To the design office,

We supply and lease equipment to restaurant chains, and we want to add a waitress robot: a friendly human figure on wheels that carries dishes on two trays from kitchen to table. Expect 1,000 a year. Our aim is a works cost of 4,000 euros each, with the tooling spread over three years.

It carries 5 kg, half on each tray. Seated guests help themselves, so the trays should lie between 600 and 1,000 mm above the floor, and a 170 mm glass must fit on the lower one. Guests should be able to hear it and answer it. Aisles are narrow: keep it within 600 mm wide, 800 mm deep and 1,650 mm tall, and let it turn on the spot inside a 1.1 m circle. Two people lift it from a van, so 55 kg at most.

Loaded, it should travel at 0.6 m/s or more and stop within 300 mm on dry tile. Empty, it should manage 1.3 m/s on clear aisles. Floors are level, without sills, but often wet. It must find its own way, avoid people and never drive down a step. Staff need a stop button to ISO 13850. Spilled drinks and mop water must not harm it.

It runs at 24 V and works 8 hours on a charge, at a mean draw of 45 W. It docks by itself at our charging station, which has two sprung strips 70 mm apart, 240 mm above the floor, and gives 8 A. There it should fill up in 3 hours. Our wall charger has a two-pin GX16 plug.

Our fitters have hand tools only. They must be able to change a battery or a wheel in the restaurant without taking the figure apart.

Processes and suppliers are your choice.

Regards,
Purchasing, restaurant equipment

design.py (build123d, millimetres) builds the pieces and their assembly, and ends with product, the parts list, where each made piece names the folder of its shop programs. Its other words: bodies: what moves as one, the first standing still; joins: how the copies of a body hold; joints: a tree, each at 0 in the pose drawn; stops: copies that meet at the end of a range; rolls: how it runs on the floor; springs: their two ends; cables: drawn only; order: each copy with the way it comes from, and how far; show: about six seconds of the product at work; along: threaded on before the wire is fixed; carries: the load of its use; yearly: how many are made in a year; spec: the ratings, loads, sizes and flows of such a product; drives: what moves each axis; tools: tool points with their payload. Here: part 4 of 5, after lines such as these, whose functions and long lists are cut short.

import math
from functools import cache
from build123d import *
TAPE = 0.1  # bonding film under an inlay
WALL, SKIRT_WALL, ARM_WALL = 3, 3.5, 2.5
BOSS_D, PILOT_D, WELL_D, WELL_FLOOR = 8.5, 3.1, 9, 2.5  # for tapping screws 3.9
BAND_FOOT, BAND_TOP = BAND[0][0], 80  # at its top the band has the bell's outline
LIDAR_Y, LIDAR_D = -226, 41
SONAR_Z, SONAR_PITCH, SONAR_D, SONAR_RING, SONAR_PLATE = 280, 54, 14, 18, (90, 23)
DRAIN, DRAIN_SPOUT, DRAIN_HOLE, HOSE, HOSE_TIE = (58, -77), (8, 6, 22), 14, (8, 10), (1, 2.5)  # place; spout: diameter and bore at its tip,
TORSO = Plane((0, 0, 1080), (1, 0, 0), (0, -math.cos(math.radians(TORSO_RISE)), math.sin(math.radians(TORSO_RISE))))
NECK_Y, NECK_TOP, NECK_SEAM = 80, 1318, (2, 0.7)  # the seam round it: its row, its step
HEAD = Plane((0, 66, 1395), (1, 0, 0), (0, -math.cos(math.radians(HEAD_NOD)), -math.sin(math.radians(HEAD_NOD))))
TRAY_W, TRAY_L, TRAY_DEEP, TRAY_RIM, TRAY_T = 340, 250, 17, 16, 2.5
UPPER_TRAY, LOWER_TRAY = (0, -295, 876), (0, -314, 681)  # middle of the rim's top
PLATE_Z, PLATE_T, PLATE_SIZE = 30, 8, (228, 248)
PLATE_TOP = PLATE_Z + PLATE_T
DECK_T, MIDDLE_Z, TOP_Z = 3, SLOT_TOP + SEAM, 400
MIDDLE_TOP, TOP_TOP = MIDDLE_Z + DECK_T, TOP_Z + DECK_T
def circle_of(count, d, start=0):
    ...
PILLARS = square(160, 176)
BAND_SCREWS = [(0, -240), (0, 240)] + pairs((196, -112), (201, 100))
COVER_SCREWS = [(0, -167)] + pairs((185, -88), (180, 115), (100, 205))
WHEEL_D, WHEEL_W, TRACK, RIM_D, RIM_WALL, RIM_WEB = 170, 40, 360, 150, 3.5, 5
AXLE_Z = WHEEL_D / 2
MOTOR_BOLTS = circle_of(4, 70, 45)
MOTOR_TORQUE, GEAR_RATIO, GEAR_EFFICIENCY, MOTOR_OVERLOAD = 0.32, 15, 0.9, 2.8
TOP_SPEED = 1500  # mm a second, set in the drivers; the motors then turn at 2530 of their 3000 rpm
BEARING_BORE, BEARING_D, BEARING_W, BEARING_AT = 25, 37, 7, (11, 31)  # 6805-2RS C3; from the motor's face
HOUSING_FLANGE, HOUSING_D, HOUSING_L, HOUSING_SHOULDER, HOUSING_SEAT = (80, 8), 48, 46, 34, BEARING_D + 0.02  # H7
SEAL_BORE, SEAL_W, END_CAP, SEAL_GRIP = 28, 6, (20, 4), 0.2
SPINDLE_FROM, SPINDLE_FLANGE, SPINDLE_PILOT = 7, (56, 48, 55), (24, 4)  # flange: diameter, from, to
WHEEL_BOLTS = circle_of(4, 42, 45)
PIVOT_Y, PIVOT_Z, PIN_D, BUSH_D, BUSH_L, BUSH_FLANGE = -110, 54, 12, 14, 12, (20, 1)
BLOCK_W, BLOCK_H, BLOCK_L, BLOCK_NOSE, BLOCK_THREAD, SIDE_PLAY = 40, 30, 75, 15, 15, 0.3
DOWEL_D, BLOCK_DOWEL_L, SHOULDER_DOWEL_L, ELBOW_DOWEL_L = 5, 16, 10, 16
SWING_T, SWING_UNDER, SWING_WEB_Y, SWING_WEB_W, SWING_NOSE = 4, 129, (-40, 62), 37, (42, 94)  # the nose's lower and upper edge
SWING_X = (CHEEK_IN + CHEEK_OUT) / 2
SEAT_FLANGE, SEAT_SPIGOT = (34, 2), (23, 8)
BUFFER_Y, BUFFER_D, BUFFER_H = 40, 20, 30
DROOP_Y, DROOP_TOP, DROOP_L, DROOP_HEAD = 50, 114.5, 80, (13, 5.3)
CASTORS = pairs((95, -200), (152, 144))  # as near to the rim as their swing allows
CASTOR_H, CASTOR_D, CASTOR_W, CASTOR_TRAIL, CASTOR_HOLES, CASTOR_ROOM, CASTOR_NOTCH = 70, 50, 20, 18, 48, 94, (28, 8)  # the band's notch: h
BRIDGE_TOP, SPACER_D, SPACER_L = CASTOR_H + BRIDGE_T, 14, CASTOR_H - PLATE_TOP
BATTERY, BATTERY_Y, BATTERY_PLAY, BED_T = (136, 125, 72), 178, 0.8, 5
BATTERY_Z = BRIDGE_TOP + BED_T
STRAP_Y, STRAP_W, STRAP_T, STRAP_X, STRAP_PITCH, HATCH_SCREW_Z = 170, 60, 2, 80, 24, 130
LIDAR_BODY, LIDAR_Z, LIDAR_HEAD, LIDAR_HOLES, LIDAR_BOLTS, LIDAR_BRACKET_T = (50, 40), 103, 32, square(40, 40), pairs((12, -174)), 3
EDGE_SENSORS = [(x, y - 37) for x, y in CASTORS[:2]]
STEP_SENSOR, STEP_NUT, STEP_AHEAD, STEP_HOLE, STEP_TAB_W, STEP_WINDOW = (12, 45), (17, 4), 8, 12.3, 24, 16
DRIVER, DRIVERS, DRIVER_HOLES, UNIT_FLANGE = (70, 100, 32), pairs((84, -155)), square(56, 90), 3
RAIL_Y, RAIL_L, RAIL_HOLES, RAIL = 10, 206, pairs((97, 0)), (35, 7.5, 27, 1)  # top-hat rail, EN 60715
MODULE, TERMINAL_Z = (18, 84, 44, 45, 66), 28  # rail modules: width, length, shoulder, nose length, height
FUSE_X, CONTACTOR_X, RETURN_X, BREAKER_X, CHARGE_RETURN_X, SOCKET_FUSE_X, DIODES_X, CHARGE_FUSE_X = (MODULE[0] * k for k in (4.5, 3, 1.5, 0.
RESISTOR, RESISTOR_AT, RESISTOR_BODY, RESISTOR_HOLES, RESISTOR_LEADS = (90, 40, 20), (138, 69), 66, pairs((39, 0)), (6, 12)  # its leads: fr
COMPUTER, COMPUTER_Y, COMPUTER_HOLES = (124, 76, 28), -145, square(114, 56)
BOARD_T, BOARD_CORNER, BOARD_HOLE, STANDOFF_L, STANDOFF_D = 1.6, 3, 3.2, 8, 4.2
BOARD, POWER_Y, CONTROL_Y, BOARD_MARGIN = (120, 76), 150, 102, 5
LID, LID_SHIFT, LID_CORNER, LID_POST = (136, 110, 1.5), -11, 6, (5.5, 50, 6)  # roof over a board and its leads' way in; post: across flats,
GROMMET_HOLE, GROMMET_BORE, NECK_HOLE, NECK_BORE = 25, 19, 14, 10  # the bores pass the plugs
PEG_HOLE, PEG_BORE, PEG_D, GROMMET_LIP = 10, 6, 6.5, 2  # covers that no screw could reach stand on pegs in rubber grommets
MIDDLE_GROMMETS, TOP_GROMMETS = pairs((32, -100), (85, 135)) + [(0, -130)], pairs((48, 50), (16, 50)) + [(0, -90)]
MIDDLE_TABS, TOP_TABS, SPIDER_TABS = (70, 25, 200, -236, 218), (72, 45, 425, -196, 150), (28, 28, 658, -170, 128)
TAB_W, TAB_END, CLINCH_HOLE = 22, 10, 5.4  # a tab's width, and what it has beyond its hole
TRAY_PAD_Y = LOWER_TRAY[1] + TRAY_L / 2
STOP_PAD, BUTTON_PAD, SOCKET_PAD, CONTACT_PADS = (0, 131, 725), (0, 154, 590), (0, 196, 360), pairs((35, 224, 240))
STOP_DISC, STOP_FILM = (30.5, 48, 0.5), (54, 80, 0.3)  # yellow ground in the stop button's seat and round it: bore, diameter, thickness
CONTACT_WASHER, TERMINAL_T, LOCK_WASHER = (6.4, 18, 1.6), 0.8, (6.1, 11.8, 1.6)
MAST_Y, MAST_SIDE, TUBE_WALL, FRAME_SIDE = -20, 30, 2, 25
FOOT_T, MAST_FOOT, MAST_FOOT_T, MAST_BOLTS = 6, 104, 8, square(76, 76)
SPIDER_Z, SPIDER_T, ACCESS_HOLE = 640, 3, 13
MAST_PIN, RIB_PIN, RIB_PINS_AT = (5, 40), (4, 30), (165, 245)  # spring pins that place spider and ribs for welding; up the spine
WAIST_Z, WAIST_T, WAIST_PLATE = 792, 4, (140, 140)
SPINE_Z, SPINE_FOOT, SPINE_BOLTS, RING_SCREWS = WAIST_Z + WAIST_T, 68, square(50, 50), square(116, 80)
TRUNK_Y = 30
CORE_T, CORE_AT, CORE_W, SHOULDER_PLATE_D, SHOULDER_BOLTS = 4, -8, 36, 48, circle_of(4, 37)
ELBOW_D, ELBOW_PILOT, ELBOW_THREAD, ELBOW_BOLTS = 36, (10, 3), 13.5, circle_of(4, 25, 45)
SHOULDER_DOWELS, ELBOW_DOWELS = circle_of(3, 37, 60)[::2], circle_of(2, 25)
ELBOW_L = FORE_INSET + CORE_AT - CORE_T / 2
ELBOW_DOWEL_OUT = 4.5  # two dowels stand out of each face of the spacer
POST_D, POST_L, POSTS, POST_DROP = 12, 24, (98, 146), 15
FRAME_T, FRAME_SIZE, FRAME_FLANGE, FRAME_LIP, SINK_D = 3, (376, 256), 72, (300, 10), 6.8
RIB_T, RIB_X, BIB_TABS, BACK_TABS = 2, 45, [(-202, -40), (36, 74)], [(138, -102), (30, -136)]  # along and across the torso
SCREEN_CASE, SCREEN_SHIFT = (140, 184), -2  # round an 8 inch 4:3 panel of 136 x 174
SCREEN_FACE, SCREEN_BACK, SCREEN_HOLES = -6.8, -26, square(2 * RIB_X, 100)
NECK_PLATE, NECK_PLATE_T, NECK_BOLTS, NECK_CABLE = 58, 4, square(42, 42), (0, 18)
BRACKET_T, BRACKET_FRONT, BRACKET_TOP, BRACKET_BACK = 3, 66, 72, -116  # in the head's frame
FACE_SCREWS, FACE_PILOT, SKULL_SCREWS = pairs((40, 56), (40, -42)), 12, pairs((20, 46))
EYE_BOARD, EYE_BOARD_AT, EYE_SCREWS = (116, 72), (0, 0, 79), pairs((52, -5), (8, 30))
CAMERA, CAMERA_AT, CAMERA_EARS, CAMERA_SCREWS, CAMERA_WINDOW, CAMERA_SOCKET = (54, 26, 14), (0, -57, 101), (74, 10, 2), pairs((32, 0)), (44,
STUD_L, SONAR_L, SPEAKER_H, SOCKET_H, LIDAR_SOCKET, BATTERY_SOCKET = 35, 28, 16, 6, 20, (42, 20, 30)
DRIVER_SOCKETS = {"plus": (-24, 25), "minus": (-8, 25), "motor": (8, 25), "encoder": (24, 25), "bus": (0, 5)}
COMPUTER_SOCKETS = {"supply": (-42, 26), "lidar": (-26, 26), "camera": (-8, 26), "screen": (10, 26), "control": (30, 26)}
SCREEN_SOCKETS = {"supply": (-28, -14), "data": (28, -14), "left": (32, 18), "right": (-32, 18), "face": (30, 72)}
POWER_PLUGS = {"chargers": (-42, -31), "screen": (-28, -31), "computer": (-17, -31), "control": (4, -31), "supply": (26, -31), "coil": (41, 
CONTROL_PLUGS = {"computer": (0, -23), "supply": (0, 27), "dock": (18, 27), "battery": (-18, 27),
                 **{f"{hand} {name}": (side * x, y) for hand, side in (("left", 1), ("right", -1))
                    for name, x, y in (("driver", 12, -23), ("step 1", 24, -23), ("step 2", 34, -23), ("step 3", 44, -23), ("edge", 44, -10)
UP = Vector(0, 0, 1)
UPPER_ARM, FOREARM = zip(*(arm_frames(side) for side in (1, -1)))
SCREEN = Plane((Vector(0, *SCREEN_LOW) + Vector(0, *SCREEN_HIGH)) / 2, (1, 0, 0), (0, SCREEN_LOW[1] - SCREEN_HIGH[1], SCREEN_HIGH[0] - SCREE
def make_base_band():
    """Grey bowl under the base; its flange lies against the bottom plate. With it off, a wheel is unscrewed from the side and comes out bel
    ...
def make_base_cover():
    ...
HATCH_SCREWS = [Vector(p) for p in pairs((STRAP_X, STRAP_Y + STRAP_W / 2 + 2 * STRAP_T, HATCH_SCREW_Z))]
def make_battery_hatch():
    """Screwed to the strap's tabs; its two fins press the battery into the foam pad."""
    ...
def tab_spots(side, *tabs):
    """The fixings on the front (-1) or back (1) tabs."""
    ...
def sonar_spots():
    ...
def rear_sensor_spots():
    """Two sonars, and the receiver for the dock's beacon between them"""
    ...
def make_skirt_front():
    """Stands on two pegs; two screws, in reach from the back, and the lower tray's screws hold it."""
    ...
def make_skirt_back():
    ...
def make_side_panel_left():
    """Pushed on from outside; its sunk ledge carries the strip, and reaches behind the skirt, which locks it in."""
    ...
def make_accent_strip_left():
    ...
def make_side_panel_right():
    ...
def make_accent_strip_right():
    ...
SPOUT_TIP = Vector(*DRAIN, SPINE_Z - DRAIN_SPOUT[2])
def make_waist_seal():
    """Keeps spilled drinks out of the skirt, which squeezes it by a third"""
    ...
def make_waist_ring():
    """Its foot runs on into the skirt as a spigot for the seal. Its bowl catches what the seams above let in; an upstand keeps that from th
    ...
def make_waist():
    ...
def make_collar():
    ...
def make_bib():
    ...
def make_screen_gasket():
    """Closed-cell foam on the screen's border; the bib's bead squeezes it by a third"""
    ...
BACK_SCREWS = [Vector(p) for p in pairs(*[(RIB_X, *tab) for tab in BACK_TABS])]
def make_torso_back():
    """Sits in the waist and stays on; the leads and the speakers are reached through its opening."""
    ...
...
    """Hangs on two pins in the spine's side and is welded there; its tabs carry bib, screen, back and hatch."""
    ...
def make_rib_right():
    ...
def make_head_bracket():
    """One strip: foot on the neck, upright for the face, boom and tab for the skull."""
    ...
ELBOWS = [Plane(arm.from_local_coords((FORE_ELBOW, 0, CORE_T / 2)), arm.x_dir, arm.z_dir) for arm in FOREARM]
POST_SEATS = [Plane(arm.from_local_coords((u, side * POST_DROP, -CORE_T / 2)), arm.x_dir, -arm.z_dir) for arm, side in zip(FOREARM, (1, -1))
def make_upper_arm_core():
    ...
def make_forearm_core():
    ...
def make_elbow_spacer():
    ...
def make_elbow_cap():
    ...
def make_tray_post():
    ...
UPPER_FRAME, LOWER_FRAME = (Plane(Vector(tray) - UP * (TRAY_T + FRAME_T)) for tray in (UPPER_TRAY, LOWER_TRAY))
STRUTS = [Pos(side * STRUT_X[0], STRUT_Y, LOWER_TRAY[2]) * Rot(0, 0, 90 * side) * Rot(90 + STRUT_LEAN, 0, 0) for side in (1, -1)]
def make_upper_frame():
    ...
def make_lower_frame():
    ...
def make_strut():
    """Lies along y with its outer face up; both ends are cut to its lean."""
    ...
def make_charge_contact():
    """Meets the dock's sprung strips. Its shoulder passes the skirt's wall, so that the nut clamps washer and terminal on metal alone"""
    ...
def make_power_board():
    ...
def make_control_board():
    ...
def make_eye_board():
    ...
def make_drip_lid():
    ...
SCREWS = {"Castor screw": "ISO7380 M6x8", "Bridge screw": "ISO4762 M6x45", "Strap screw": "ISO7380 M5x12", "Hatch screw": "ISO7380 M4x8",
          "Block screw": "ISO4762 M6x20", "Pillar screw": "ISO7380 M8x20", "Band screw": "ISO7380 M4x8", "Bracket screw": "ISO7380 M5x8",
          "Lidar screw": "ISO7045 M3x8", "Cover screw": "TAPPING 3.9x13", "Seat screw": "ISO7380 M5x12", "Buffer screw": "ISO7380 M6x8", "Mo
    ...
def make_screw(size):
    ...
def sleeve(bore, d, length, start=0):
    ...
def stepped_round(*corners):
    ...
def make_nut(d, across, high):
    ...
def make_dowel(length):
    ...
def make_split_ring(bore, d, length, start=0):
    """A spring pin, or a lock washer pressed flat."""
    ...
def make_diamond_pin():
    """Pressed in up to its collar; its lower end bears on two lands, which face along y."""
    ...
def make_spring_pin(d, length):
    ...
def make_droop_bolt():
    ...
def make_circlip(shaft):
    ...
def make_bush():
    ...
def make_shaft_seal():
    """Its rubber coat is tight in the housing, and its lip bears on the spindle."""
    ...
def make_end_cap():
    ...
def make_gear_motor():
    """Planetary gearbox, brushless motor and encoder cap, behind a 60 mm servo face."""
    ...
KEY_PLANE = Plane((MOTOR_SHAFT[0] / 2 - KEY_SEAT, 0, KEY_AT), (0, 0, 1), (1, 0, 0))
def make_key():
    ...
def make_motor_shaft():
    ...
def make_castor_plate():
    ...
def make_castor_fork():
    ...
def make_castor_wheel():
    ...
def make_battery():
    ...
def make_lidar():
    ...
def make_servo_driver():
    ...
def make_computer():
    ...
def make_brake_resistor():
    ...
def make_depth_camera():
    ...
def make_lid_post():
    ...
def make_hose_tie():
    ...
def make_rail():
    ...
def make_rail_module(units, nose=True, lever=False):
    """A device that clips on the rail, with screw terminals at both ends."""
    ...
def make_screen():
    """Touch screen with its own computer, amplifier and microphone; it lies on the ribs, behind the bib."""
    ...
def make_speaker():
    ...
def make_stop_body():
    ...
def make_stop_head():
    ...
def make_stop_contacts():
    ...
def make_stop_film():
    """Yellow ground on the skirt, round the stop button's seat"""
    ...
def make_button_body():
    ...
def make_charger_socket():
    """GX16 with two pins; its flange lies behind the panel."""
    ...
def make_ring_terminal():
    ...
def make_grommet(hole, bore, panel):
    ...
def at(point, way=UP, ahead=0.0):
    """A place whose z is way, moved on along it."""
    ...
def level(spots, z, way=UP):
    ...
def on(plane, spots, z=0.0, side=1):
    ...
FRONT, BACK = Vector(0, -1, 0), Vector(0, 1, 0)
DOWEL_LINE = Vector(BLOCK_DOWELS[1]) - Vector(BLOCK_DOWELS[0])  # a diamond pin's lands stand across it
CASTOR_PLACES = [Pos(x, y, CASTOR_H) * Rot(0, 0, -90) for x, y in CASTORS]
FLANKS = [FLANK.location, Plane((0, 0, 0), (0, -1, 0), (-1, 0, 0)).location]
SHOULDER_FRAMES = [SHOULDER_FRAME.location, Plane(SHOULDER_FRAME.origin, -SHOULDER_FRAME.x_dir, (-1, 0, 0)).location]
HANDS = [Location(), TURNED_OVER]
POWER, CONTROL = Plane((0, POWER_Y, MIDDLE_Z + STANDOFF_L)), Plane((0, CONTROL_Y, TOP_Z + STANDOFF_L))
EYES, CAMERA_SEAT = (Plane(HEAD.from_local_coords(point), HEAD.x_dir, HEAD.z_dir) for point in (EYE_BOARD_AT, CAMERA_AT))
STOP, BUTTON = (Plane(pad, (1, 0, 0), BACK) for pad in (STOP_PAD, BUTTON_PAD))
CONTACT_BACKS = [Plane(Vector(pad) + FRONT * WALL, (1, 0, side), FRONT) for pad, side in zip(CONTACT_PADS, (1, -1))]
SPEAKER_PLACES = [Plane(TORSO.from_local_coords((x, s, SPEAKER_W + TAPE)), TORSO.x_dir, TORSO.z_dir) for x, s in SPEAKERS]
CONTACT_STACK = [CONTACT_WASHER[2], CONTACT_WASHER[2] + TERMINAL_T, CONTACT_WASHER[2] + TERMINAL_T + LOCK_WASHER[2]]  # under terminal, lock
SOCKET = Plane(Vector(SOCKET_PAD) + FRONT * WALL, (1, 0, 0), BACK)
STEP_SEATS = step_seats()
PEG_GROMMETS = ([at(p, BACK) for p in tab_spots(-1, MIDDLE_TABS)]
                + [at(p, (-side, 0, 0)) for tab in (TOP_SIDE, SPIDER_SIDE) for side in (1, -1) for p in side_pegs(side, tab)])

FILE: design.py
CLINCHED = {"Battery strap-1": [at(p, FRONT, STRAP_T) for p in HATCH_SCREWS],
            "Middle deck-1": [at(p, FRONT, DECK_T) for p in tab_spots(1, MIDDLE_TABS)] + level(DRIVER_SCREWS + RAIL_SCREWS + RESISTOR_SCREWS, MIDDLE_Z, -UP),
            "Top deck-1": [at(p, FRONT, DECK_T) for p in tab_spots(1, TOP_TABS)] + level(COMPUTER_SCREWS, TOP_Z, -UP),
            "Spider-1": [at(p, FRONT * side, SPIDER_T) for side in (1, -1) for p in tab_spots(side, SPIDER_TABS)],
            **{rib: [at(TORSO.from_local_coords(p), TORSO.z_dir, RIB_T) for p in BACK_SCREWS[k::2]] for k, rib in enumerate(("Left rib-1", "Right rib-1"))},
            "Head bracket-1": on(SKULL, SKULL_SCREWS, -BRACKET_BACK - BRACKET_T, -1)}

if __name__ == "__main__":
    screw = {name: make_screw(size) for name, size in SCREWS.items()}
    castor_spacer, lower_pillar, upper_pillar, shoulder_plate = make_castor_spacer(), make_lower_pillar(), make_upper_pillar(), make_shoulder_plate()
    block_, pin, housing, spindle, rim, tyre, spring, seat = make_pivot_block(), make_pivot_pin(), make_bearing_housing(), make_spindle(), make_rim(), make_tyre(), make_spring(), make_spring_seat()
    motor, shaft, key, spindle_clip, pivot_clip = make_gear_motor(), make_motor_shaft(), make_key(), make_circlip(BEARING_BORE), make_circlip(PIN_D)
    inner_ring, outer_ring, seal, end_cap, bush = sleeve(BEARING_BORE, 28.8, BEARING_W), sleeve(29, BEARING_D, BEARING_W), make_shaft_seal(), make_end_cap(), make_bush()
    buffer = stepped_round((0, -BUFFER_H), (BUFFER_D, -BUFFER_H, 2), (BUFFER_D, 0), (6, 0), (6, -6), (0, -6))
    castor_plate, castor_fork, castor_wheel = make_castor_plate(), make_castor_fork(), make_castor_wheel()
    stud, droop_bolt, jam_nut, step_sensor, sensor_nut = stepped_round((0, 0), (8, 0), (8, -STUD_L), (0, -STUD_L)), make_droop_bolt(), make_nut(8, 13, 4), stepped_round((0, 0), (STEP_SENSOR[0], 0), STEP_SENSOR, (0, STEP_SENSOR[1])), make_nut(STEP_SENSOR[0], *STEP_NUT)
    clinch_nut, standoff, grommet = stepped_round((4, -0.9), (CLINCH_HOLE, -0.9), (CLINCH_HOLE, 0), (7.9, 0), (7.9, 2), (4, 2)), sleeve(3, STANDOFF_D, STANDOFF_L), make_grommet(GROMMET_HOLE, GROMMET_BORE, DECK_T)
    driver, sonar, speaker = make_servo_driver(), stepped_round((0, 0), (SONAR_D, 0, 0.5), (SONAR_D, SONAR_L), (0, SONAR_L)), make_speaker()
    contact, contact_washer, terminal, lock_washer, contact_nut = make_charge_contact(), sleeve(*CONTACT_WASHER), make_ring_terminal(), make_split_ring(*LOCK_WASHER), make_nut(6, 10, 5.2)
    block_dowel, shoulder_dowel, elbow_dowel, rib_pin = make_dowel(BLOCK_DOWEL_L), make_dowel(SHOULDER_DOWEL_L), make_dowel(ELBOW_DOWEL_L), make_spring_pin(*RIB_PIN)
    diamond_pin, bearing_spacer, peg_grommet, return_terminal = make_diamond_pin(), make_bearing_spacer(), make_grommet(PEG_HOLE, PEG_BORE, DECK_T), make_rail_module(1, nose=False)
    hose_grommet, lid, lid_post = make_grommet(DRAIN_HOLE, HOSE[1], DECK_T), make_drip_lid(), make_lid_post()
    upper_outer, upper_inner, arm_cover, fore_outer, fore_inner, fore_cover = make_upper_arm_outer(), make_upper_arm_inner(), make_arm_cover(), make_forearm_outer(), make_forearm_inner(), make_forearm_cover()
    upper_core, fore_core, spacer, cap, post, strut, mat = make_upper_arm_core(), make_forearm_core(), make_elbow_spacer(), make_elbow_cap(), make_tray_post(), make_strut(), make_tray_mat()
    assembly = Compound(children=[
        Location() * make_bottom_plate(),  # Bottom plate-1
        *[place * castor_spacer for place in level(BRIDGE_SCREWS, PLATE_TOP)],  # Castor spacer
        Location() * make_castor_bridge(),  # Castor bridge-1
        Location() * make_battery_bridge(),  # Battery bridge-1
        *[place * castor_plate for place in CASTOR_PLACES],  # Castor plate
        *[place * castor_fork for place in CASTOR_PLACES],  # Castor fork
        *[place * castor_wheel for place in CASTOR_PLACES],  # Castor wheel
        *[place * screw["Castor screw"] for place in level(CASTOR_SCREWS, CASTOR_H - 2, -UP)],  # Castor screw
        *[place * screw["Bridge screw"] for place in level(BRIDGE_SCREWS, BRIDGE_TOP)],  # Bridge screw
        Location() * make_swing_arm_left(),  # Left swing arm-1
        Location() * make_swing_arm_right(),  # Right swing arm-1
        *[Pos(x, y, PLATE_TOP) * block_ for x, y in BLOCKS],  # Pivot block
        *[Pos(x, y, PLATE_Z + 1) * block_dowel for x, y in BLOCK_PINS[::2]],  # Block dowel
        *[Plane((x, y, PLATE_Z + 1), DOWEL_LINE, UP).location * diamond_pin for x, y in BLOCK_PINS[1::2]],  # Diamond pin
        *[place * screw["Block screw"] for place in level(BLOCK_SCREWS, PLATE_Z, -UP)],  # Block screw
        *[at((side * SWING_X, PIVOT_Y, PIVOT_Z), (side * k, 0, 0), BLOCK_W / 2) * bush for side in (1, -1) for k in (1, -1)],  # Pivot bush
        *[pivot.location * pin for pivot in PIVOTS],  # Pivot pin
        *[pivot.offset(-PIN_GRIP - CLIPS[PIN_D][1]).location * pivot_clip for pivot in PIVOTS],  # Pivot clip
        *[axle.location * housing for axle in AXLES],  # Bearing housing
        *[axle.offset(z).location * outer_ring for axle in AXLES for z in BEARING_AT],  # Bearing outer ring
        *[axle.offset(z).location * inner_ring for axle in AXLES for z in BEARING_AT],  # Bearing inner ring
        *[axle.offset(BEARING_AT[0] + BEARING_W).location * bearing_spacer for axle in AXLES],  # Bearing spacer
        *[axle.offset(HOUSING_L - SEAL_W).location * seal for axle in AXLES],  # Shaft seal
        *[axle.location * spindle for axle in AXLES],  # Spindle
        *[axle.offset(SPINDLE_FLANGE[2] + SPINDLE_PILOT[1] - END_CAP[1] - LEAD_IN).location * end_cap for axle in AXLES],  # End cap
        *[axle.offset(BEARING_AT[0] - CLIPS[BEARING_BORE][1]).location * spindle_clip for axle in AXLES],  # Spindle clip
        *[axle.location * motor for axle in AXLES],  # Gear motor
        *[axle.location * shaft for axle in AXLES],  # Motor shaft
        *[axle.location * KEY_PLANE.location * key for axle in AXLES],  # Key
        *[place * screw["Motor screw"] for axle in AXLES for place in on(axle, MOTOR_BOLTS, HOUSING_FLANGE[1] + SWING_T)],  # Motor screw
        *[axle.location * rim for axle in AXLES],  # Rim
        *[axle.location * tyre for axle in AXLES],  # Tyre
        *[place * screw["Wheel screw"] for axle in AXLES for place in on(axle, WHEEL_BOLTS, SPINDLE_FLANGE[2] + RIM_WEB)],  # Wheel screw
        *[place * seat for place in level(SPRINGS, SWING_UNDER + SWING_T) + level(SPRINGS, MIDDLE_Z, -UP)],  # Spring seat
        *[place * screw["Seat screw"] for place in level(SPRINGS, SWING_UNDER, -UP) + level(SPRINGS, MIDDLE_TOP)],  # Seat screw
        *[place * spring for place in level(SPRINGS, SWING_UNDER + SWING_T + SEAT_FLANGE[1])],  # Spring
        *[place * buffer for place in level(BUFFERS, MIDDLE_Z)],  # Bump stop
        *[place * screw["Buffer screw"] for place in level(BUFFERS, MIDDLE_TOP)],  # Buffer screw
        *[place * droop_bolt for place in level(DROOP_BOLTS, DROOP_TOP - DROOP_HEAD[1])],  # Droop bolt
        *[place * jam_nut for place in level(DROOP_BOLTS, PLATE_TOP)],  # Jam nut
        Location() * make_battery_bed(),  # Battery bed-1
        Location() * make_battery_strap(),  # Battery strap-1
        *[place * screw["Strap screw"] for place in level(STRAP_SCREWS, BATTERY_Z + STRAP_T)],  # Strap screw
        BATTERY_STOP.location * make_battery_pad(),  # Battery pad-1
        Pos(0, BATTERY_Y, BATTERY_Z) * make_battery(),  # Battery-1
        Location() * make_battery_hatch(),  # Battery hatch-1
        *[at(p, BACK, WELL_FLOOR) * screw["Hatch screw"] for p in HATCH_SCREWS],  # Hatch screw
        Location() * make_lidar_bracket(),  # Lidar bracket-1
        Pos(0, LIDAR_Y, LIDAR_Z) * make_lidar(),  # Lidar-1
        *[place * screw["Lidar screw"] for place in on(LIDAR_SHELF, LIDAR_HOLES, 0, -1)],  # Lidar screw
        *[place * screw["Bracket screw"] for place in level(LIDAR_BOLTS, BRIDGE_TOP + LIDAR_BRACKET_T)],  # Bracket screw
        *[place * step_sensor for tab in STEP_SEATS for place in on(tab, [(0, 0)], STEP_AHEAD, -1)],  # Step sensor
        *[place * sensor_nut for z, side in ((-DECK_T, -1), (0, 1)) for tab in STEP_SEATS for place in on(tab, [(0, 0)], z, side)],  # Sensor nut
        *[place * step_sensor for place in level(EDGE_SENSORS, CASTOR_H)],  # Edge sensor
        *[place * sensor_nut for place in level(EDGE_SENSORS, BRIDGE_TOP)],  # Edge sensor nut
        *[place * lower_pillar for place in level(PILLARS, PLATE_TOP)],  # Lower pillar
        *[place * upper_pillar for place in level(PILLARS, MIDDLE_TOP)],  # Upper pillar
        *[place * stud for place in level(PILLARS, MIDDLE_Z + (DECK_T + STUD_L) / 2)],  # Pillar stud
        *[place * screw["Pillar screw"] for place in level(PILLARS, PLATE_Z, -UP) + level(PILLARS, TOP_TOP)],  # Pillar screw
        Location() * make_middle_deck(),  # Middle deck-1
        Location() * make_top_deck(),  # Top deck-1
        *[place * clinch_nut for places in CLINCHED.values() for place in places],  # Clinch nut
        *[place * grommet for place in level(MIDDLE_GROMMETS, MIDDLE_Z) + level(TOP_GROMMETS, TOP_Z) + level([(0, TRUNK_Y)], SPIDER_Z)],  # Grommet
        *[place * peg_grommet for place in PEG_GROMMETS],  # Peg grommet
        *[Pos(*DRAIN, z) * hose_grommet for z in (MIDDLE_Z, TOP_Z)],  # Hose grommet
        *[place * driver for place in level(DRIVERS, MIDDLE_TOP)],  # Servo driver
        Pos(0, RAIL_Y, MIDDLE_TOP) * make_rail(),  # Rail-1
        *[Pos(x, RAIL_Y, MIDDLE_TOP) * return_terminal for x in (RETURN_X, CHARGE_RETURN_X)],  # Return terminal
        Pos(CHARGE_FUSE_X, RAIL_Y, MIDDLE_TOP) * make_rail_module(1),  # Charge fuse holder-1
        Pos(SOCKET_FUSE_X, RAIL_Y, MIDDLE_TOP) * make_rail_module(1),  # Socket fuse holder-1
        Pos(DIODES_X, RAIL_Y, MIDDLE_TOP) * make_rail_module(2),  # Diode module-1
        Pos(FUSE_X, RAIL_Y, MIDDLE_TOP) * make_rail_module(1),  # Fuse holder-1
        Pos(CONTACTOR_X, RAIL_Y, MIDDLE_TOP) * make_rail_module(2),  # Contactor-1
        Pos(BREAKER_X, RAIL_Y, MIDDLE_TOP) * make_rail_module(1, lever=True),  # Breaker-1
        Pos(*RESISTOR_AT, MIDDLE_TOP) * make_brake_resistor(),  # Brake resistor-1
        Pos(0, COMPUTER_Y, TOP_TOP) * make_computer(),  # Computer-1
        *[place * screw["Unit screw"] for place in level(DRIVER_SCREWS + RESISTOR_SCREWS, MIDDLE_TOP + UNIT_FLANGE) + level(RAIL_SCREWS, MIDDLE_TOP + RAIL[3]) + level(COMPUTER_SCREWS, TOP_TOP + UNIT_FLANGE)],  # Unit screw
        POWER.location * make_power_board(),  # Power board-1
        CONTROL.location * make_control_board(),  # Control board-1
        *[place * standoff for board in (POWER, CONTROL) for place in on(board, BOARD_SCREWS, -STANDOFF_L)],  # Standoff
        *[place * lid_post for board in (POWER, CONTROL) for place in on(board, BOARD_SCREWS, BOARD_T)],  # Lid post
        *[board.location * Pos(0, LID_SHIFT, BOARD_T + LID_POST[1]) * lid for board in (POWER, CONTROL)],  # Drip lid
        *[place * screw["Board screw"] for board in (POWER, CONTROL) for place in on(board, BOARD_SCREWS, BOARD_T + LID_POST[1] + LID[2])],  # Board screw
        Pos(0, MAST_Y, TOP_TOP) * make_mast_foot(),  # Mast foot-1
        Pos(0, MAST_Y, TOP_TOP + MAST_FOOT_T) * make_mast(),  # Mast-1
        at((0, MAST_Y, SPIDER_Z - MAST_PIN[0] / 2), (1, 0, 0)) * make_spring_pin(*MAST_PIN),  # Mast pin-1
        Location() * make_spider(),  # Spider-1
        Pos(0, MAST_Y, WAIST_Z) * make_waist_plate(),  # Waist plate-1
        Pos(0, TRUNK_Y, WAIST_Z) * make_grommet(GROMMET_HOLE, GROMMET_BORE, WAIST_T),  # Waist grommet-1
        *[place * screw["Mast screw"] for place in level(shifted(MAST_BOLTS, 0, MAST_Y), TOP_Z, -UP)],  # Mast screw
        Pos(0, MAST_Y, SPINE_Z) * make_spine_foot(),  # Spine foot-1
        SPINE.location * make_spine(),  # Spine-1
        *[at(SPINE.from_local_coords((0, 0, z)), (1, 0, 0)) * rib_pin for z in RIB_PINS_AT],  # Rib pin
        Plane(BEAM, (0, 1, 0), (1, 0, 0)).location * make_shoulder_beam(),  # Shoulder beam-1
        *[plate.location * shoulder_plate for plate in SHOULDER_PLATES],  # Shoulder plate
        *[place * shoulder_dowel for plate in SHOULDER_PLATES for place in on(plate, SHOULDER_DOWELS)],  # Shoulder dowel
        Pos(BEAM + UP * FRAME_SIDE / 2) * make_neck_post(),  # Neck post-1
        Pos(0, NECK_PLATE_Y, NECK_PLATE_Z) * make_neck_plate(),  # Neck plate-1
        Location() * make_rib_left(),  # Left rib-1
        Location() * make_rib_right(),  # Right rib-1
        *[place * screw["Spine screw"] for place in level(shifted(SPINE_BOLTS, 0, MAST_Y), WAIST_Z, -UP)],  # Spine screw
        Location() * make_base_band(),  # Base band-1
        *[place * screw["Band screw"] for place in level(BAND_SCREWS, BAND_FOOT, -UP)],  # Band screw
        Location() * make_base_cover(),  # Base cover-1
        *[place * screw["Cover screw"] for place in level(COVER_SCREWS, MIDDLE_TOP)],  # Cover screw
        Location() * make_skirt_front(),  # Front skirt-1

        *[at(p, BACK, DECK_T) * screw["Front skirt screw"] for p in tab_spots(-1, TOP_TABS)],  # Front skirt screw
        *[place * sonar for place in [at(p, BACK, -1) for p in sonar_spots()] + [at(p, FRONT) for p in rear_sensor_spots()[:2]]],  # Sonar
        at(rear_sensor_spots()[2], FRONT) * sonar,  # Dock receiver-1
        Location() * make_skirt_back(),  # Back skirt-1
        *[at(p, BACK, WELL_FLOOR) * screw["Back skirt screw"] for p in tab_spots(1, MIDDLE_TABS, TOP_TABS, SPIDER_TABS)],  # Back skirt screw
        STOP.location * make_stop_body(),  # Stop button body-1
        STOP.location * make_stop_head(),  # Stop button head-1
        STOP.location * sleeve(22, 29, 6, -WALL - 6),  # Stop button nut-1
        STOP.location * make_stop_contacts(),  # Stop button contacts-1
        STOP.location * sleeve(*STOP_DISC, TAPE),  # Stop disc-1
        Location() * make_stop_film(),  # Stop film-1
        BUTTON.location * make_button_body(),  # Power button body-1
        BUTTON.location * stepped_round((0, -0.5), (14.5, -0.5), (14.5, 2.3, 0.3), (0, 2.3)),  # Power button-1
        BUTTON.offset(-WALL - 3).location * make_nut(19, 22, 3),  # Power button nut-1
        *[Plane(pad, (1, 0, 0), BACK).location * contact for pad in CONTACT_PADS],  # Charge contact
        *[back.location * contact_washer for back in CONTACT_BACKS],  # Contact washer
        *[back.offset(CONTACT_STACK[0]).location * terminal for back in CONTACT_BACKS],  # Ring terminal
        *[back.offset(CONTACT_STACK[1]).location * lock_washer for back in CONTACT_BACKS],  # Lock washer
        *[back.offset(CONTACT_STACK[2]).location * contact_nut for back in CONTACT_BACKS],  # Contact nut
        SOCKET.location * make_charger_socket(),  # Charger socket-1
        SOCKET.offset(WALL).location * make_nut(16, 18, 2),  # Charger socket nut-1
        FLANKS[0] * make_side_panel_left(),  # Left side panel-1
        FLANKS[1] * make_side_panel_right(),  # Right side panel-1
        FLANKS[0] * make_accent_strip_left(),  # Left accent strip-1
        FLANKS[1] * make_accent_strip_right(),  # Right accent strip-1
        Location() * make_waist_ring(),  # Waist ring-1
        Location() * make_waist_seal(),  # Waist seal-1
        Pos(*DRAIN, BAND_FOOT) * sleeve(*HOSE, WAIST_Z - BAND_FOOT),  # Drain hose-1
        Pos(SPOUT_TIP + UP * DRAIN_SPOUT[2] / 2) * make_hose_tie(),  # Hose tie-1
        *[place * screw["Ring screw"] for place in level(shifted(RING_SCREWS, 0, MAST_Y), WAIST_Z, -UP)],  # Ring screw
        Location() * make_waist(),  # Waist-1
        SCREEN.location * make_screen(),  # Screen-1
        SCREEN.location * Pos(0, SCREEN_SHIFT, SCREEN_FACE) * make_screen_gasket(),  # Screen gasket-1
        *[at(p, -SCREEN.z_dir, RIB_T) * screw["Screen screw"] for p in SCREEN_SCREWS],  # Screen screw
        TORSO.location * make_collar(),  # Collar-1
        TORSO.location * make_bib(),  # Bib-1
        *[at(p, -TORSO.z_dir, RIB_T) * screw["Bib screw"] for p in BIB_SCREWS],  # Bib screw
        TORSO.location * make_torso_back(),  # Torso back-1
        TORSO.location * make_back_hatch(),  # Back hatch-1
        *[place.location * speaker for place in SPEAKER_PLACES],  # Speaker
        *[at(TORSO.from_local_coords(p), -TORSO.z_dir, WELL_FLOOR) * screw["Back screw"] for p in BACK_SCREWS],  # Back screw
        Location() * make_neck(),  # Neck-1
        Location() * make_head_bracket(),  # Head bracket-1
        *[place * screw["Neck screw"] for place in level(shifted(NECK_BOLTS, 0, NECK_PLATE_Y), NECK_TOP + BRACKET_T)],  # Neck screw
        Pos(0, NECK_PLATE_Y + NECK_CABLE[1], NECK_PLATE_Z) * make_grommet(NECK_HOLE, NECK_BORE, NECK_TOP + BRACKET_T - NECK_PLATE_Z),  # Neck grommet-1
        HEAD.location * make_face_shell(),  # Face shell-1
        HEAD.location * make_visor(),  # Visor-1
        HEAD.location * make_visor_mask(),  # Visor mask-1
        HEAD.location * make_eye_lens_left(),  # Left eye lens-1
        HEAD.location * make_eye_lens_right(),  # Right eye lens-1
        HEAD.location * make_mouth_lens(),  # Mouth lens-1
        EYES.location * make_eye_board(),  # Eye board-1
        CAMERA_SEAT.location * make_depth_camera(),  # Depth camera-1
        *[place * screw["Eye screw"] for place in on(EYES, EYE_SCREWS, 0, -1) + on(CAMERA_SEAT, CAMERA_SCREWS, 0, -1)],  # Eye screw
        *[place * screw["Face screw"] for place in on(HEAD, FACE_SCREWS, BRACKET_FRONT - BRACKET_T, -1)],  # Face screw
        SKULL.location * make_skull_shell(),  # Skull shell-1
        SKULL.location * make_ear_left(),  # Left ear-1
        SKULL.location * make_ear_right(),  # Right ear-1
        *[place * screw["Skull screw"] for place in on(SKULL, SKULL_SCREWS, WELL_FLOOR - BRACKET_BACK)],  # Skull screw
        SHOULDER_FRAMES[0] * make_shoulder_cover_left(),  # Left shoulder cover-1
        SHOULDER_FRAMES[1] * make_shoulder_cover_right(),  # Right shoulder cover-1
        *[arm.offset(CORE_AT + CORE_T / 2).location * hand * upper_core for arm, hand in zip(UPPER_ARM, HANDS)],  # Upper arm core
        *[place * screw["Shoulder screw"] for plate in SHOULDER_PLATES for place in on(plate, SHOULDER_BOLTS, FOOT_T + CORE_T)],  # Shoulder screw
        *[elbow.location * spacer for elbow in ELBOWS],  # Elbow spacer
        *[place * elbow_dowel for elbow in ELBOWS for z, side in ((-ELBOW_DOWEL_OUT, 1), (ELBOW_L + ELBOW_DOWEL_OUT, -1)) for place in on(elbow, ELBOW_DOWELS, z, side)],  # Elbow dowel
        *[place * screw["Elbow screw"] for elbow in ELBOWS for place in on(elbow, ELBOW_BOLTS, -CORE_T, -1) + on(elbow, ELBOW_BOLTS, ELBOW_L + CORE_T)],  # Elbow screw
        *[arm.location * hand * fore_core for arm, hand in zip(FOREARM, HANDS)],  # Forearm core
        *[arm.location * upper_outer for arm in UPPER_ARM],  # Upper arm outer
        *[arm.location * TURNED_OVER * upper_inner for arm in UPPER_ARM],  # Upper arm inner
        *[arm.location * arm_cover for arm in UPPER_ARM],  # Arm cover
        *[arm.location * elbow_seat().offset(TAPE).location * cap for arm in UPPER_ARM],  # Elbow cap
        *[arm.location * fore_outer for arm in FOREARM],  # Forearm outer
        *[arm.location * TURNED_OVER * fore_inner for arm in FOREARM],  # Forearm inner
        *[arm.location * fore_cover for arm in FOREARM],  # Forearm cover
        FOREARM[0].location * TURNED_OVER * make_palm_left(),  # Left palm-1
        FOREARM[1].location * TURNED_OVER * make_palm_right(),  # Right palm-1
        *[frame * Pos(p + UP * WELL_FLOOR) * screw["Arm screw"] for upper, fore in zip(UPPER_ARM, FOREARM) for frame, wells in ((fore.location, FORE_WELLS), (fore.location * TURNED_OVER, [PALM_WELL]), (upper.location, UPPER_WELLS)) for p in wells],  # Arm screw
        *[place.location * post for place in POST_SEATS],  # Tray post
        *[place * screw["Post screw"] for z, side in ((-CORE_T, -1), (POST_L + FRAME_T, 1)) for seat_ in POST_SEATS for place in on(seat_, [(0, 0)], z, side)],  # Post screw
        Location() * make_upper_frame(),  # Upper tray frame-1
        Location() * make_lower_frame(),  # Lower tray frame-1
        *[place * strut for place in STRUTS],  # Strut
        *[place * screw["Strut head screw"] for place in on(UPPER_FRAME, strut_screws(1, UPPER_TRAY), FRAME_T)],  # Strut head screw
        *[place * screw["Strut foot screw"] for place in on(LOWER_FRAME, strut_screws(0, LOWER_TRAY), 0, -1)],  # Strut foot screw
        *[at((p.X, TRAY_PAD_Y, p.Z), FRONT, FRAME_T) * screw["Tray screw"] for p in tab_spots(-1, SPIDER_TABS)],  # Tray screw
        Pos(UPPER_TRAY) * make_upper_tray(),  # Upper tray-1
        Pos(LOWER_TRAY) * make_lower_tray(),  # Lower tray-1
        *[Pos(Vector(tray) - UP * (TRAY_DEEP - TRAY_T)) * mat for tray in (UPPER_TRAY, LOWER_TRAY)],  # Tray mat
    ])


# ---------------------------------------------------------------- the product
def made(material, finish, *names):
    """Pieces by name; the folder has the name of the piece's function."""
    return {name: {"folder": FOLDERS.get(name, name.lower().replace(" ", "_")), "material": material, "finish": finish} for name in names}


def bought(name, material, finish, grams, **more):
    return {"bought": name, "material": material, "finish": finish, "grams": grams, **more}


def thread(d, pitch, start, end, male=False):
    return {"male": male, "d": d, "pitch": pitch, "from": list(start), "to": list(end)}


def copies(name, count=1, first=1):
    return [f"{name}-{k}" for k in range(first, first + count)]


def share(name, count, k):
    """The k-th set of count copies."""
    return copies(name, count, k * count + 1)


def put(what, way=None, travel=30, **more):
    what = [what] if isinstance(what, str) else what
    return {"put": what, **({"from": [round(v, 4) for v in Vector(way)], "travel": travel} if way is not None else {}), **more}


def group(name, steps, way, travel, **more):
    return [{"group": name, "steps": steps}, put("@" + name, way, travel, **more)]


def clinch_nuts(sheet):
    """The nuts that are pressed into a sheet, each with its place."""
    everywhere = [(name, place) for name, places in CLINCHED.items() for place in places]
    return [(f"Clinch nut-{k}", place) for k, (name, place) in enumerate(everywhere, 1) if name == sheet]


def clinch_steps(sheet):
    return [put(sheet), *[put(nut, place.z_axis.direction, 8) for nut, place in clinch_nuts(sheet)]]


def swing_to(y, z, face):
    """The swing arm's angle when a face of its web, at that height at rest, reaches the point."""
    reach, rise_ = y - PIVOT_Y, z - PIVOT_Z
    return round(math.degrees(math.acos((face - PIVOT_Z) / math.hypot(reach, rise_)) - math.atan2(reach, rise_)), 2)


def xyz(point):
    return [round(v, 3) for v in Vector(*point)]


SIDES = [("Left", 1), ("Right", -1)]
FOLDERS = {f"{side} {name}": f"{name.replace(' ', '_')}_{side.lower()}" for side, _ in SIDES for name in ("swing arm", "rib", "side panel", "accent strip", "eye lens", "ear", "shoulder cover", "palm")}
FOLDERS |= {"Front skirt": "skirt_front", "Back skirt": "skirt_back", "Upper tray frame": "upper_frame", "Lower tray frame": "lower_frame"}
WHITE, GREY, BLUE = "white plastic", "#9c9ea1 plastic", "#3aa6d0 plastic"
CASTOR = f"swivel castor, top plate 60 x 60, 50 x 20 rubber, offset {CASTOR_TRAIL}, 40 kg"
CHARGER_SOCKET = "GX16 panel socket with its nut, 2 pins, 125 V, 7 A"
GEAR_MOTOR = f"brushless servo gear motor 24 V 100 W, 60 mm, planetary gearbox {GEAR_RATIO}:1, Hall sensors and 1000-line encoder"
STOP_BUTTON, POWER_BUTTON = "emergency stop for a 22 mm hole, red 40 mm mushroom, twist release, 2 NC", "latching power switch for a 19 mm hole, stainless, 5 A"
WHEEL_TORQUE, WHEEL_SPEED = MOTOR_TORQUE * GEAR_RATIO * GEAR_EFFICIENCY, round(math.degrees(TOP_SPEED / AXLE_Z))
BUMP = swing_to(BUFFER_Y + BUFFER_D / 2 - 2, MIDDLE_Z - BUFFER_H, SWING_UNDER + SWING_T)
DROOP = swing_to(DROOP_Y + DROOP_HEAD[0] / 2, DROOP_TOP, SWING_UNDER)
RAIL_MODULES = ["Breaker-1", "Contactor-1", "Fuse holder-1", "Charge fuse holder-1", "Socket fuse holder-1", "Diode module-1", *copies("Return terminal", 2)]
LENSES = ["Left eye lens-1", "Right eye lens-1", "Mouth lens-1"]
CASTOR_AXLES = [xyz((x, y + CASTOR_TRAIL, CASTOR_D / 2)) for x, y in CASTORS]


def drive_steps(k):
    (name, side), n = SIDES[k], k + 1
    out = Vector(side, 0, 0)
    rings = lambda j: [f"Bearing outer ring-{2 * k + j}", f"Bearing inner ring-{2 * k + j}"]
    return [put(f"{name} swing arm-1"), put(f"Spring seat-{n}", UP), put(f"Seat screw-{n}", -UP),
            *group(f"{name} pivot", [put(f"Pivot block-{n}"), put(f"Pivot bush-{2 * k + 1}", out), put(f"Pivot bush-{2 * k + 2}", -out), put([f"Block dowel-{n}", f"Diamond pin-{n}"], -UP)], -UP, 60),
            put(f"Pivot pin-{n}", out, 70), put(f"Pivot clip-{n}", -out, 10),
            *group(f"{name} housing", [put(f"Bearing housing-{n}"), put(rings(2), out), put(f"Shaft seal-{n}", out)], -out, 100),
            put(f"Bearing spacer-{n}", -out, 40), put(f"Spindle-{n}", out, 60), put(rings(1), -out), put(f"Spindle clip-{n}", -out, 20), put(f"End cap-{n}", out),
            *group(f"{name} motor", [put([f"Gear motor-{n}", f"Motor shaft-{n}"]), put(f"Key-{n}", AXLES[k].x_dir)], -out, 80), put(share("Motor screw", 4, k), out),
            *group(f"{name} wheel", [put(f"Rim-{n}"), put(f"Tyre-{n}", -out, 50)], out, 50), put(share("Wheel screw", 4, k), out)]


def castor_steps(k):
    return [put(("Castor bridge-1", "Battery bridge-1")[k]), *[put([f"Castor {part}-{n}" for part in ("plate", "fork", "wheel")], -UP, 60) for n in (2 * k + 1, 2 * k + 2)], put(share("Castor screw", 8, k), -UP, 8)]


def step_sensor_steps(k):
    n, out = k + 1, STEP_SEATS[k].z_dir
    return [*group(f"step sensor {n}", [put(f"Step sensor-{n}"), put(f"Sensor nut-{n}", out, 20)], -out, 20), put(f"Sensor nut-{n + len(STEP_SEATS)}", out, 12)]


def peg_grommet_steps(first, count):
    return [put(f"Peg grommet-{k + 1}", -PEG_GROMMETS[k].z_axis.direction, 10) for k in range(first, first + count)]


def board_steps(k):
    """The leads are plugged in from the open sides, under the lid."""
    return [put(("Power board-1", "Control board-1")[k], UP), put(share("Lid post", 4, k), UP), put(f"Drip lid-{k + 1}", UP), put(share("Board screw", 4, k), UP)]


def arm_steps(k):
    (name, _), n, out = SIDES[k], k + 1, UPPER_ARM[k].z_dir
    forearm = [put(f"Forearm core-{n}"), put(share("Tray post", 2, k), -out), put(share("Post screw", 2, k), out),
               *group(f"{name} elbow", [put(f"Elbow spacer-{n}"), put(share("Elbow dowel", 2, 2 * k), -out), put(share("Elbow dowel", 2, 2 * k + 1), out)], out, 30), put(share("Elbow screw", 4, 2 * k), -out),
               put(f"Forearm outer-{n}", out, 70), put(f"Forearm inner-{n}", -out, 50), put(copies("Arm screw", 2, 6 * k + 1), out), put(f"Arm screw-{6 * k + 3}", -out),
               put(f"Forearm cover-{n}", out), put(f"{name} palm-1", -out),
               *group(f"{name} shoulder", [put(f"Upper arm inner-{n}"), put(f"{name} shoulder cover-1", -out)], out, 50), put(f"Upper arm core-{n}", out), put(share("Elbow screw", 4, 2 * k + 1), out)]
    return [put(share("Shoulder dowel", 2, k), out), *group(f"{name} arm", forearm, out, 150), put(share("Shoulder screw", 4, k), out), put(f"Upper arm outer-{n}", out), put(copies("Arm screw", 3, 6 * k + 4), out),
            put(f"Arm cover-{n}", out), put(f"Elbow cap-{n}", out)]


ORDER = [
    put("Bottom plate-1"),
    put(copies("Jam nut", 2), UP), put(copies("Droop bolt", 2), UP), put(copies("Castor spacer", 8), UP),
    *[step for k in (0, 1) for step in group(f"castors {k + 1}", castor_steps(k), UP, 120)], put(copies("Bridge screw", 8), UP, 50),
    put(copies("Edge sensor", 2), UP), put(copies("Edge sensor nut", 2), UP, 50),
    *group("lidar", [put("Lidar bracket-1"), put("Lidar-1", UP), put(copies("Lidar screw", 4), -UP)], UP, 40), put(copies("Bracket screw", 2), UP),
    *[step for k in (0, 1) for step in group(f"drive {k + 1}", drive_steps(k), UP, 150)], put(copies("Block screw", 4), -UP),
    put(copies("Lower pillar", 4), UP, 150), put(copies("Pillar screw", 4), -UP), put(copies("Pillar stud", 4), UP),
    put("Battery bed-1", UP), *group("strap", [*clinch_steps("Battery strap-1"), put("Battery pad-1", BACK, 120)], UP, 60), put(copies("Strap screw", 4), UP),
    put("Base band-1", -UP, 90), put(copies("Band screw", 6), -UP), put("Base cover-1", UP, 130), put(copies("Spring", 2), UP),
    *group("middle deck", [*clinch_steps("Middle deck-1"), put(copies("Standoff", 4), -UP), put(copies("Grommet", len(MIDDLE_GROMMETS)), UP), put("Hose grommet-1", UP), *peg_grommet_steps(0, 2),
                           *[step for k in range(len(STEP_SEATS)) for step in step_sensor_steps(k)],
                           put(copies("Spring seat", 2, 3), -UP), put(copies("Seat screw", 2, 3), UP), put(copies("Bump stop", 2), -UP), put(copies("Buffer screw", 2), UP),
                           put(copies("Servo driver", 2), UP), put("Brake resistor-1", UP), put("Rail-1", UP), *[put(module, UP) for module in RAIL_MODULES],
                           put(copies("Unit screw", 12), UP), *board_steps(0)], UP, 70),
    put(copies("Cover screw", len(COVER_SCREWS)), UP), put(copies("Upper pillar", 4), UP),
    *group("top deck", [*clinch_steps("Top deck-1"), put(copies("Standoff", 4, 5), -UP), put(copies("Grommet", len(TOP_GROMMETS), len(MIDDLE_GROMMETS) + 1), UP), put("Hose grommet-2", UP),
                        *group("mast", [put("Mast foot-1"), put("Mast-1", UP), put("Mast pin-1", (1, 0, 0), 50), *group("spider", clinch_steps("Spider-1"), UP, 170), put("Waist plate-1", UP),
                                        put(f"Grommet-{len(MIDDLE_GROMMETS + TOP_GROMMETS) + 1}", UP), put("Waist grommet-1", UP)], UP, 50), put(copies("Mast screw", 4), -UP),
                        put("Computer-1", UP, 40), put(copies("Unit screw", 4, 13), UP), *board_steps(1)], UP, 30),
    put(copies("Pillar screw", 4, 5), UP), *peg_grommet_steps(2, 8), put("Drain hose-1", UP, 780),
    *group("ring", [put("Waist ring-1"), put("Waist seal-1", in_place="wound")], UP, 60), put(copies("Ring screw", 4), -UP), put("Hose tie-1", in_place="tied"), put("Waist-1", UP),
    *group("torso", [*group("frame", [put("Spine foot-1"), put("Spine-1", UP), put(copies("Rib pin", 2), (1, 0, 0), 40), put("Shoulder beam-1", UP), put("Neck post-1", UP), put("Neck plate-1", UP),
                                      *[put(f"Shoulder plate-{k + 1}", (side, 0, 0), 60) for k, (_, side) in enumerate(SIDES)],
                                      *[step for name, side in SIDES for step in group(f"{name} rib", clinch_steps(f"{name} rib-1"), (side, 0, 0), 60)]], None, 0),
                     *group("screen", [put("Screen-1"), put("Screen gasket-1", SCREEN.z_dir)], SCREEN.z_dir, 80), put(copies("Screen screw", 4), -SCREEN.z_dir, 16),
                     *group("chest", [put("Collar-1"), put("Bib-1", TORSO.z_dir, 60)], None, 0, path=[xyz(TORSO.z_dir * 25), [0, 0, 480]]), put(copies("Bib screw", 4), -TORSO.z_dir, 16),
                     put("Torso back-1", -TORSO.z_dir, 260), put(copies("Back screw", 2), -TORSO.z_dir)], UP, 160),
    put(copies("Spine screw", 4), -UP, 200),
    *[put(f"{name} side panel-1", (side, 0, 0), 120) for name, side in SIDES],
    *group("front skirt", [put("Front skirt-1"), put(copies("Sonar", 2), BACK)], FRONT, 260), put(copies("Front skirt screw", 2), BACK, 450),
    *group("back skirt", [put("Back skirt-1"), put(["Stop disc-1", "Stop film-1"], BACK), put(["Stop button body-1", "Stop button head-1"], BACK), put("Stop button nut-1", FRONT), put("Stop button contacts-1", FRONT),
                          put(["Power button body-1", "Power button-1"], BACK, 60), put("Power button nut-1", FRONT, 40), put([*copies("Sonar", 2, 3), "Dock receiver-1"], FRONT),
                          put("Charger socket-1", FRONT), put("Charger socket nut-1", BACK), put(copies("Charge contact", 2), BACK, 40),
                          *[put(copies(name, 2), FRONT) for name in ("Contact washer", "Ring terminal", "Lock washer", "Contact nut")]], BACK, 260), put(copies("Back skirt screw", 6), BACK, 60),
    *[put(f"{name} accent strip-1", (side, 0, 0), 120) for name, side in SIDES],
    put("Neck-1", UP, 110), *group("head bracket", clinch_steps("Head bracket-1"), UP, 30), put(copies("Neck screw", 4), UP), put("Neck grommet-1", UP),
    *group("face", [put("Face shell-1"), put("Depth camera-1", -HEAD.z_dir, 125), put("Eye board-1", -HEAD.z_dir, 100), put(copies("Eye screw", 6), -HEAD.z_dir),
                    put("Visor mask-1", HEAD.z_dir), put(LENSES, HEAD.z_dir, 50), put("Visor-1", HEAD.z_dir)], HEAD.z_dir, 130),
    put(copies("Face screw", 4), -HEAD.z_dir),
    *group("skull", [put("Skull shell-1"), *[put(f"{name} ear-1", (side, 0, 0)) for name, side in SIDES]], SKULL.z_dir, 170), put(copies("Skull screw", 2), SKULL.z_dir, 50),
    *arm_steps(0), *arm_steps(1),
    # The screen is plugged in through the back's opening
    *group("hatch", [put("Back hatch-1"), put(copies("Speaker", 2), TORSO.z_dir)], -TORSO.z_dir, 70), put(copies("Back screw", 2, 3), -TORSO.z_dir),
    *group("tray frame", [put("Lower tray frame-1"), put("Lower tray-1", UP), put(copies("Strut", 2), UP), put(copies("Strut foot screw", 4), -UP), put("Upper tray frame-1", UP), put(copies("Strut head screw", 4), UP)], FRONT, 200),
    *[put(share("Post screw", 2, k + 2), -UPPER_ARM[k].z_dir) for k in (0, 1)], put(copies("Tray screw", 2), FRONT), put("Upper tray-1", UP), put(copies("Tray mat", 2), UP),
    put("Battery-1", BACK, 180), put("Battery hatch-1", BACK, 90), put(copies("Hatch screw", 2), BACK, 70),
]

JOINS = [
    *[[a + "-1", b, "weld"] for a, others in (("Mast", ["Mast foot-1", "Spider-1", "Waist plate-1"]), ("Spine", ["Spine foot-1", "Shoulder beam-1", "Left rib-1", "Right rib-1"]),  # MIG fillets
                                              ("Shoulder beam", ["Shoulder plate-1", "Shoulder plate-2", "Neck post-1"]), ("Neck post", ["Neck plate-1"])) for b in others],
    *[[f"{ring}-{n}", f"{seat}-{(n + 1) // 2}", "press"] for n in range(1, 5)
      for ring, seat in (("Bearing inner ring", "Spindle"), ("Pivot bush", "Pivot block"), ("Shoulder dowel", "Shoulder plate"))],
    *[[dowel, f"Elbow spacer-{k + 1}", "press"] for k in (0, 1) for dowel in share("Elbow dowel", 4, k)],
    *[[f"{pin_}-{n}", f"Pivot block-{n}", "press"] for pin_ in ("Block dowel", "Diamond pin") for n in (1, 2)],
    *[[f"Bearing outer ring-{2 * n}", f"Bearing housing-{n}", "glue"] for n in (1, 2)],  # retaining compound
    ["Mast pin-1", "Mast-1", "press"], *[[pin_, "Spine-1", "press"] for pin_ in copies("Rib pin", 2)],
    *[[cover, f"Peg grommet-{n}", "press"] for cover, numbers in (("Front skirt-1", (1, 2)), ("Left side panel-1", (3, 4, 7, 8)), ("Right side panel-1", (5, 6, 9, 10))) for n in numbers],
    *[[nut, sheet, "press"] for sheet in CLINCHED for nut, _ in clinch_nuts(sheet)],
    *[[copy, deck, "press"] for k, deck in enumerate(("Middle deck-1", "Top deck-1")) for copy in share("Standoff", 4, k)],
    *[[f"{seal_}-{n}", f"{seat_}-{n}", "press"] for seal_, seat_ in (("Shaft seal", "Bearing housing"), ("End cap", "Spindle")) for n in (1, 2)],
    *[[module, "Rail-1", "snap"] for module in RAIL_MODULES],
    *[[f"{a}-{n}", f"{b}-{n}", "glue"] for a, b in (("Tyre", "Rim"), ("Arm cover", "Upper arm outer"), ("Elbow cap", "Upper arm outer"), ("Forearm cover", "Forearm outer")) for n in (1, 2)],
    *[[a, b, "glue"] for k, (name, _) in enumerate(SIDES) for a, b in ((f"{name} accent strip-1", f"{name} side panel-1"), (f"{name} ear-1", "Skull shell-1"),
                                                                     (f"{name} palm-1", f"Forearm inner-{k + 1}"), (f"{name} shoulder cover-1", f"Upper arm inner-{k + 1}"),
                                                                     (f"Sonar-{k + 1}", "Front skirt-1"), (f"Sonar-{k + 3}", "Back skirt-1"), (f"Speaker-{k + 1}", "Back hatch-1"))],
    *[[piece, "Face shell-1", "glue"] for piece in (*LENSES, "Visor mask-1")], ["Visor-1", "Visor mask-1", "glue"], ["Dock receiver-1", "Back skirt-1", "glue"], ["Waist seal-1", "Waist ring-1", "glue"],
    ["Stop disc-1", "Back skirt-1", "glue"], ["Stop film-1", "Back skirt-1", "glue"],
    ["Bib-1", "Collar-1", "glue"], ["Waist-1", "Waist ring-1", "glue"], ["Battery pad-1", "Battery strap-1", "glue"], ["Screen gasket-1", "Screen-1", "glue"],
    ["Drain hose-1", "Waist ring-1", "press"], ["Hose tie-1", "Drain hose-1", "tie"],
    ["Upper tray-1", "Upper tray frame-1", "rests"], ["Tray mat-1", "Upper tray-1", "rests"], ["Tray mat-2", "Lower tray-1", "rests"],
]


def cable(d, colour, *corners, start="base"):
    """Straight runs with bends of 3.6 diameters; its first point is on the body `start`, the others on the base."""
    points, through = [Vector(*p) for p in corners], []
    ways = [(b - a).normalized() for a, b in zip(points, points[1:])]
    for p, before, after in zip(points[1:], ways, ways[1:]):
        reach = max(3.6 * d * math.tan(math.radians(before.get_angle(after)) / 2), d)
        through += [(p - before * reach, before), (p + after * reach, after)]
    through = [(points[0], ways[0]), *through, (points[-1], ways[-1])]
    return {"d": d, "finish": f"{colour} plastic", "through": [["base" if k else start, xyz(p), xyz(way)] for k, (p, way) in enumerate(through)]}


def rise(point, z):
    """Straight up or down from a point to that height."""
    x, y, _ = Vector(*point)
    return [point, (x, y, z)]


def drop(point, z):
    return rise(point, z)[::-1]


def terminal_lead(x, end, up=0, out=24):
    """Out of a rail module's front (-1) or back (1) terminal."""
    return [(x, RAIL_Y + end * (MODULE[1] / 2 + k), MIDDLE_TOP + TERMINAL_Z + up) for k in (0, out)]


def through(hole, place, low, high, r=5.5):
    """Up through a hole, in its middle or at one of five places round that, from its outer side backward."""
    x, y = (0, 0) if place is None else circle_of(5, 2 * r)[place]
    return [(hole[0] + math.copysign(1, hole[0]) * x, hole[1] + y, z) for z in (low, high)]


def power_plug(name, x=0):
    return POWER.from_local_coords((POWER_PLUGS[name][0] + x, POWER_PLUGS[name][1], BOARD_T))


def control_plug(name):
    return CONTROL.from_local_coords((*CONTROL_PLUGS[name], BOARD_T))


def driver_socket(k, name):
    return Vector(*DRIVERS[k], MIDDLE_TOP + DRIVER[2] + SOCKET_H) + Vector(*DRIVER_SOCKETS[name])


def computer_socket(name):
    return Vector(0, COMPUTER_Y, TOP_TOP + COMPUTER[2] + SOCKET_H) + Vector(*COMPUTER_SOCKETS[name])


def screen_lead(name):
    return [SCREEN.from_local_coords((*SCREEN_SOCKETS[name], SCREEN_BACK - SOCKET_H - out)) for out in (0, 28)]

def battery_cables(k):
    """From the supply (0) or charge (1) socket up through the middle deck: plus to a fuse, minus to a return terminal."""
    (x, y), z, side = MIDDLE_GROMMETS[2 + k], BATTERY_Z + BATTERY_SOCKET[1], SIDES[k][1]

    def core(colour, apart, way, terminal, up):
        socket, outside, end = BATTERY_Y + BATTERY_SOCKET[0] + apart, side * (STRAP_FOOT + 15 + apart), terminal_lead(terminal, 1, up, 16)[::-1]
        return cable(CORE_D, colour, (side * (BATTERY[0] / 2 + 8), socket, z), (outside, socket, z), (outside, STRAP_Y, z), *rise((x + side * apart, y + apart, z), end[0][2]), *[(side * a, b, end[0][2]) for a, b in way], *end)

    return [core("red", 4, [(97, 80)], (FUSE_X, CHARGE_FUSE_X)[k], 0), core("black", -4, [(55, 96)], (RETURN_X, CHARGE_RETURN_X)[k], -6 * k)]


def link(d, a, b, end, up=0, out=16):
    """A plus lead between two modules on the rail."""
    return cable(d, "red", *terminal_lead(a, end, up, out), *terminal_lead(b, end, up, out)[::-1])


def from_power(name, end=-1):
    """From a plug of the power board, and up round the front (-1) or back (1) of its lid."""
    x, y, z = power_plug(name).X, POWER_Y + (LID_SHIFT - LID[1] / 2 - 6 if end < 0 else 60), 227
    return [*rise(power_plug(name), z), *rise((x, y, z), z + 30)]


def trunk(place, x):
    """Up the mast, through the waist and beside the spine."""
    return through((0, TRUNK_Y), place, SPIDER_Z - 40, SPINE_Z + 22, 4.5) + [(x, 10, 865)]


def to_control(hole, place, plug, high):
    """Up through a grommet of the top deck, and down on to a plug of the control board."""
    return [*through(TOP_GROMMETS[hole], place, TOP_Z - 35, high), *drop(control_plug(plug), high)]


def behind(point, way, *reaches):
    return [Vector(point) + way * reach for reach in reaches]
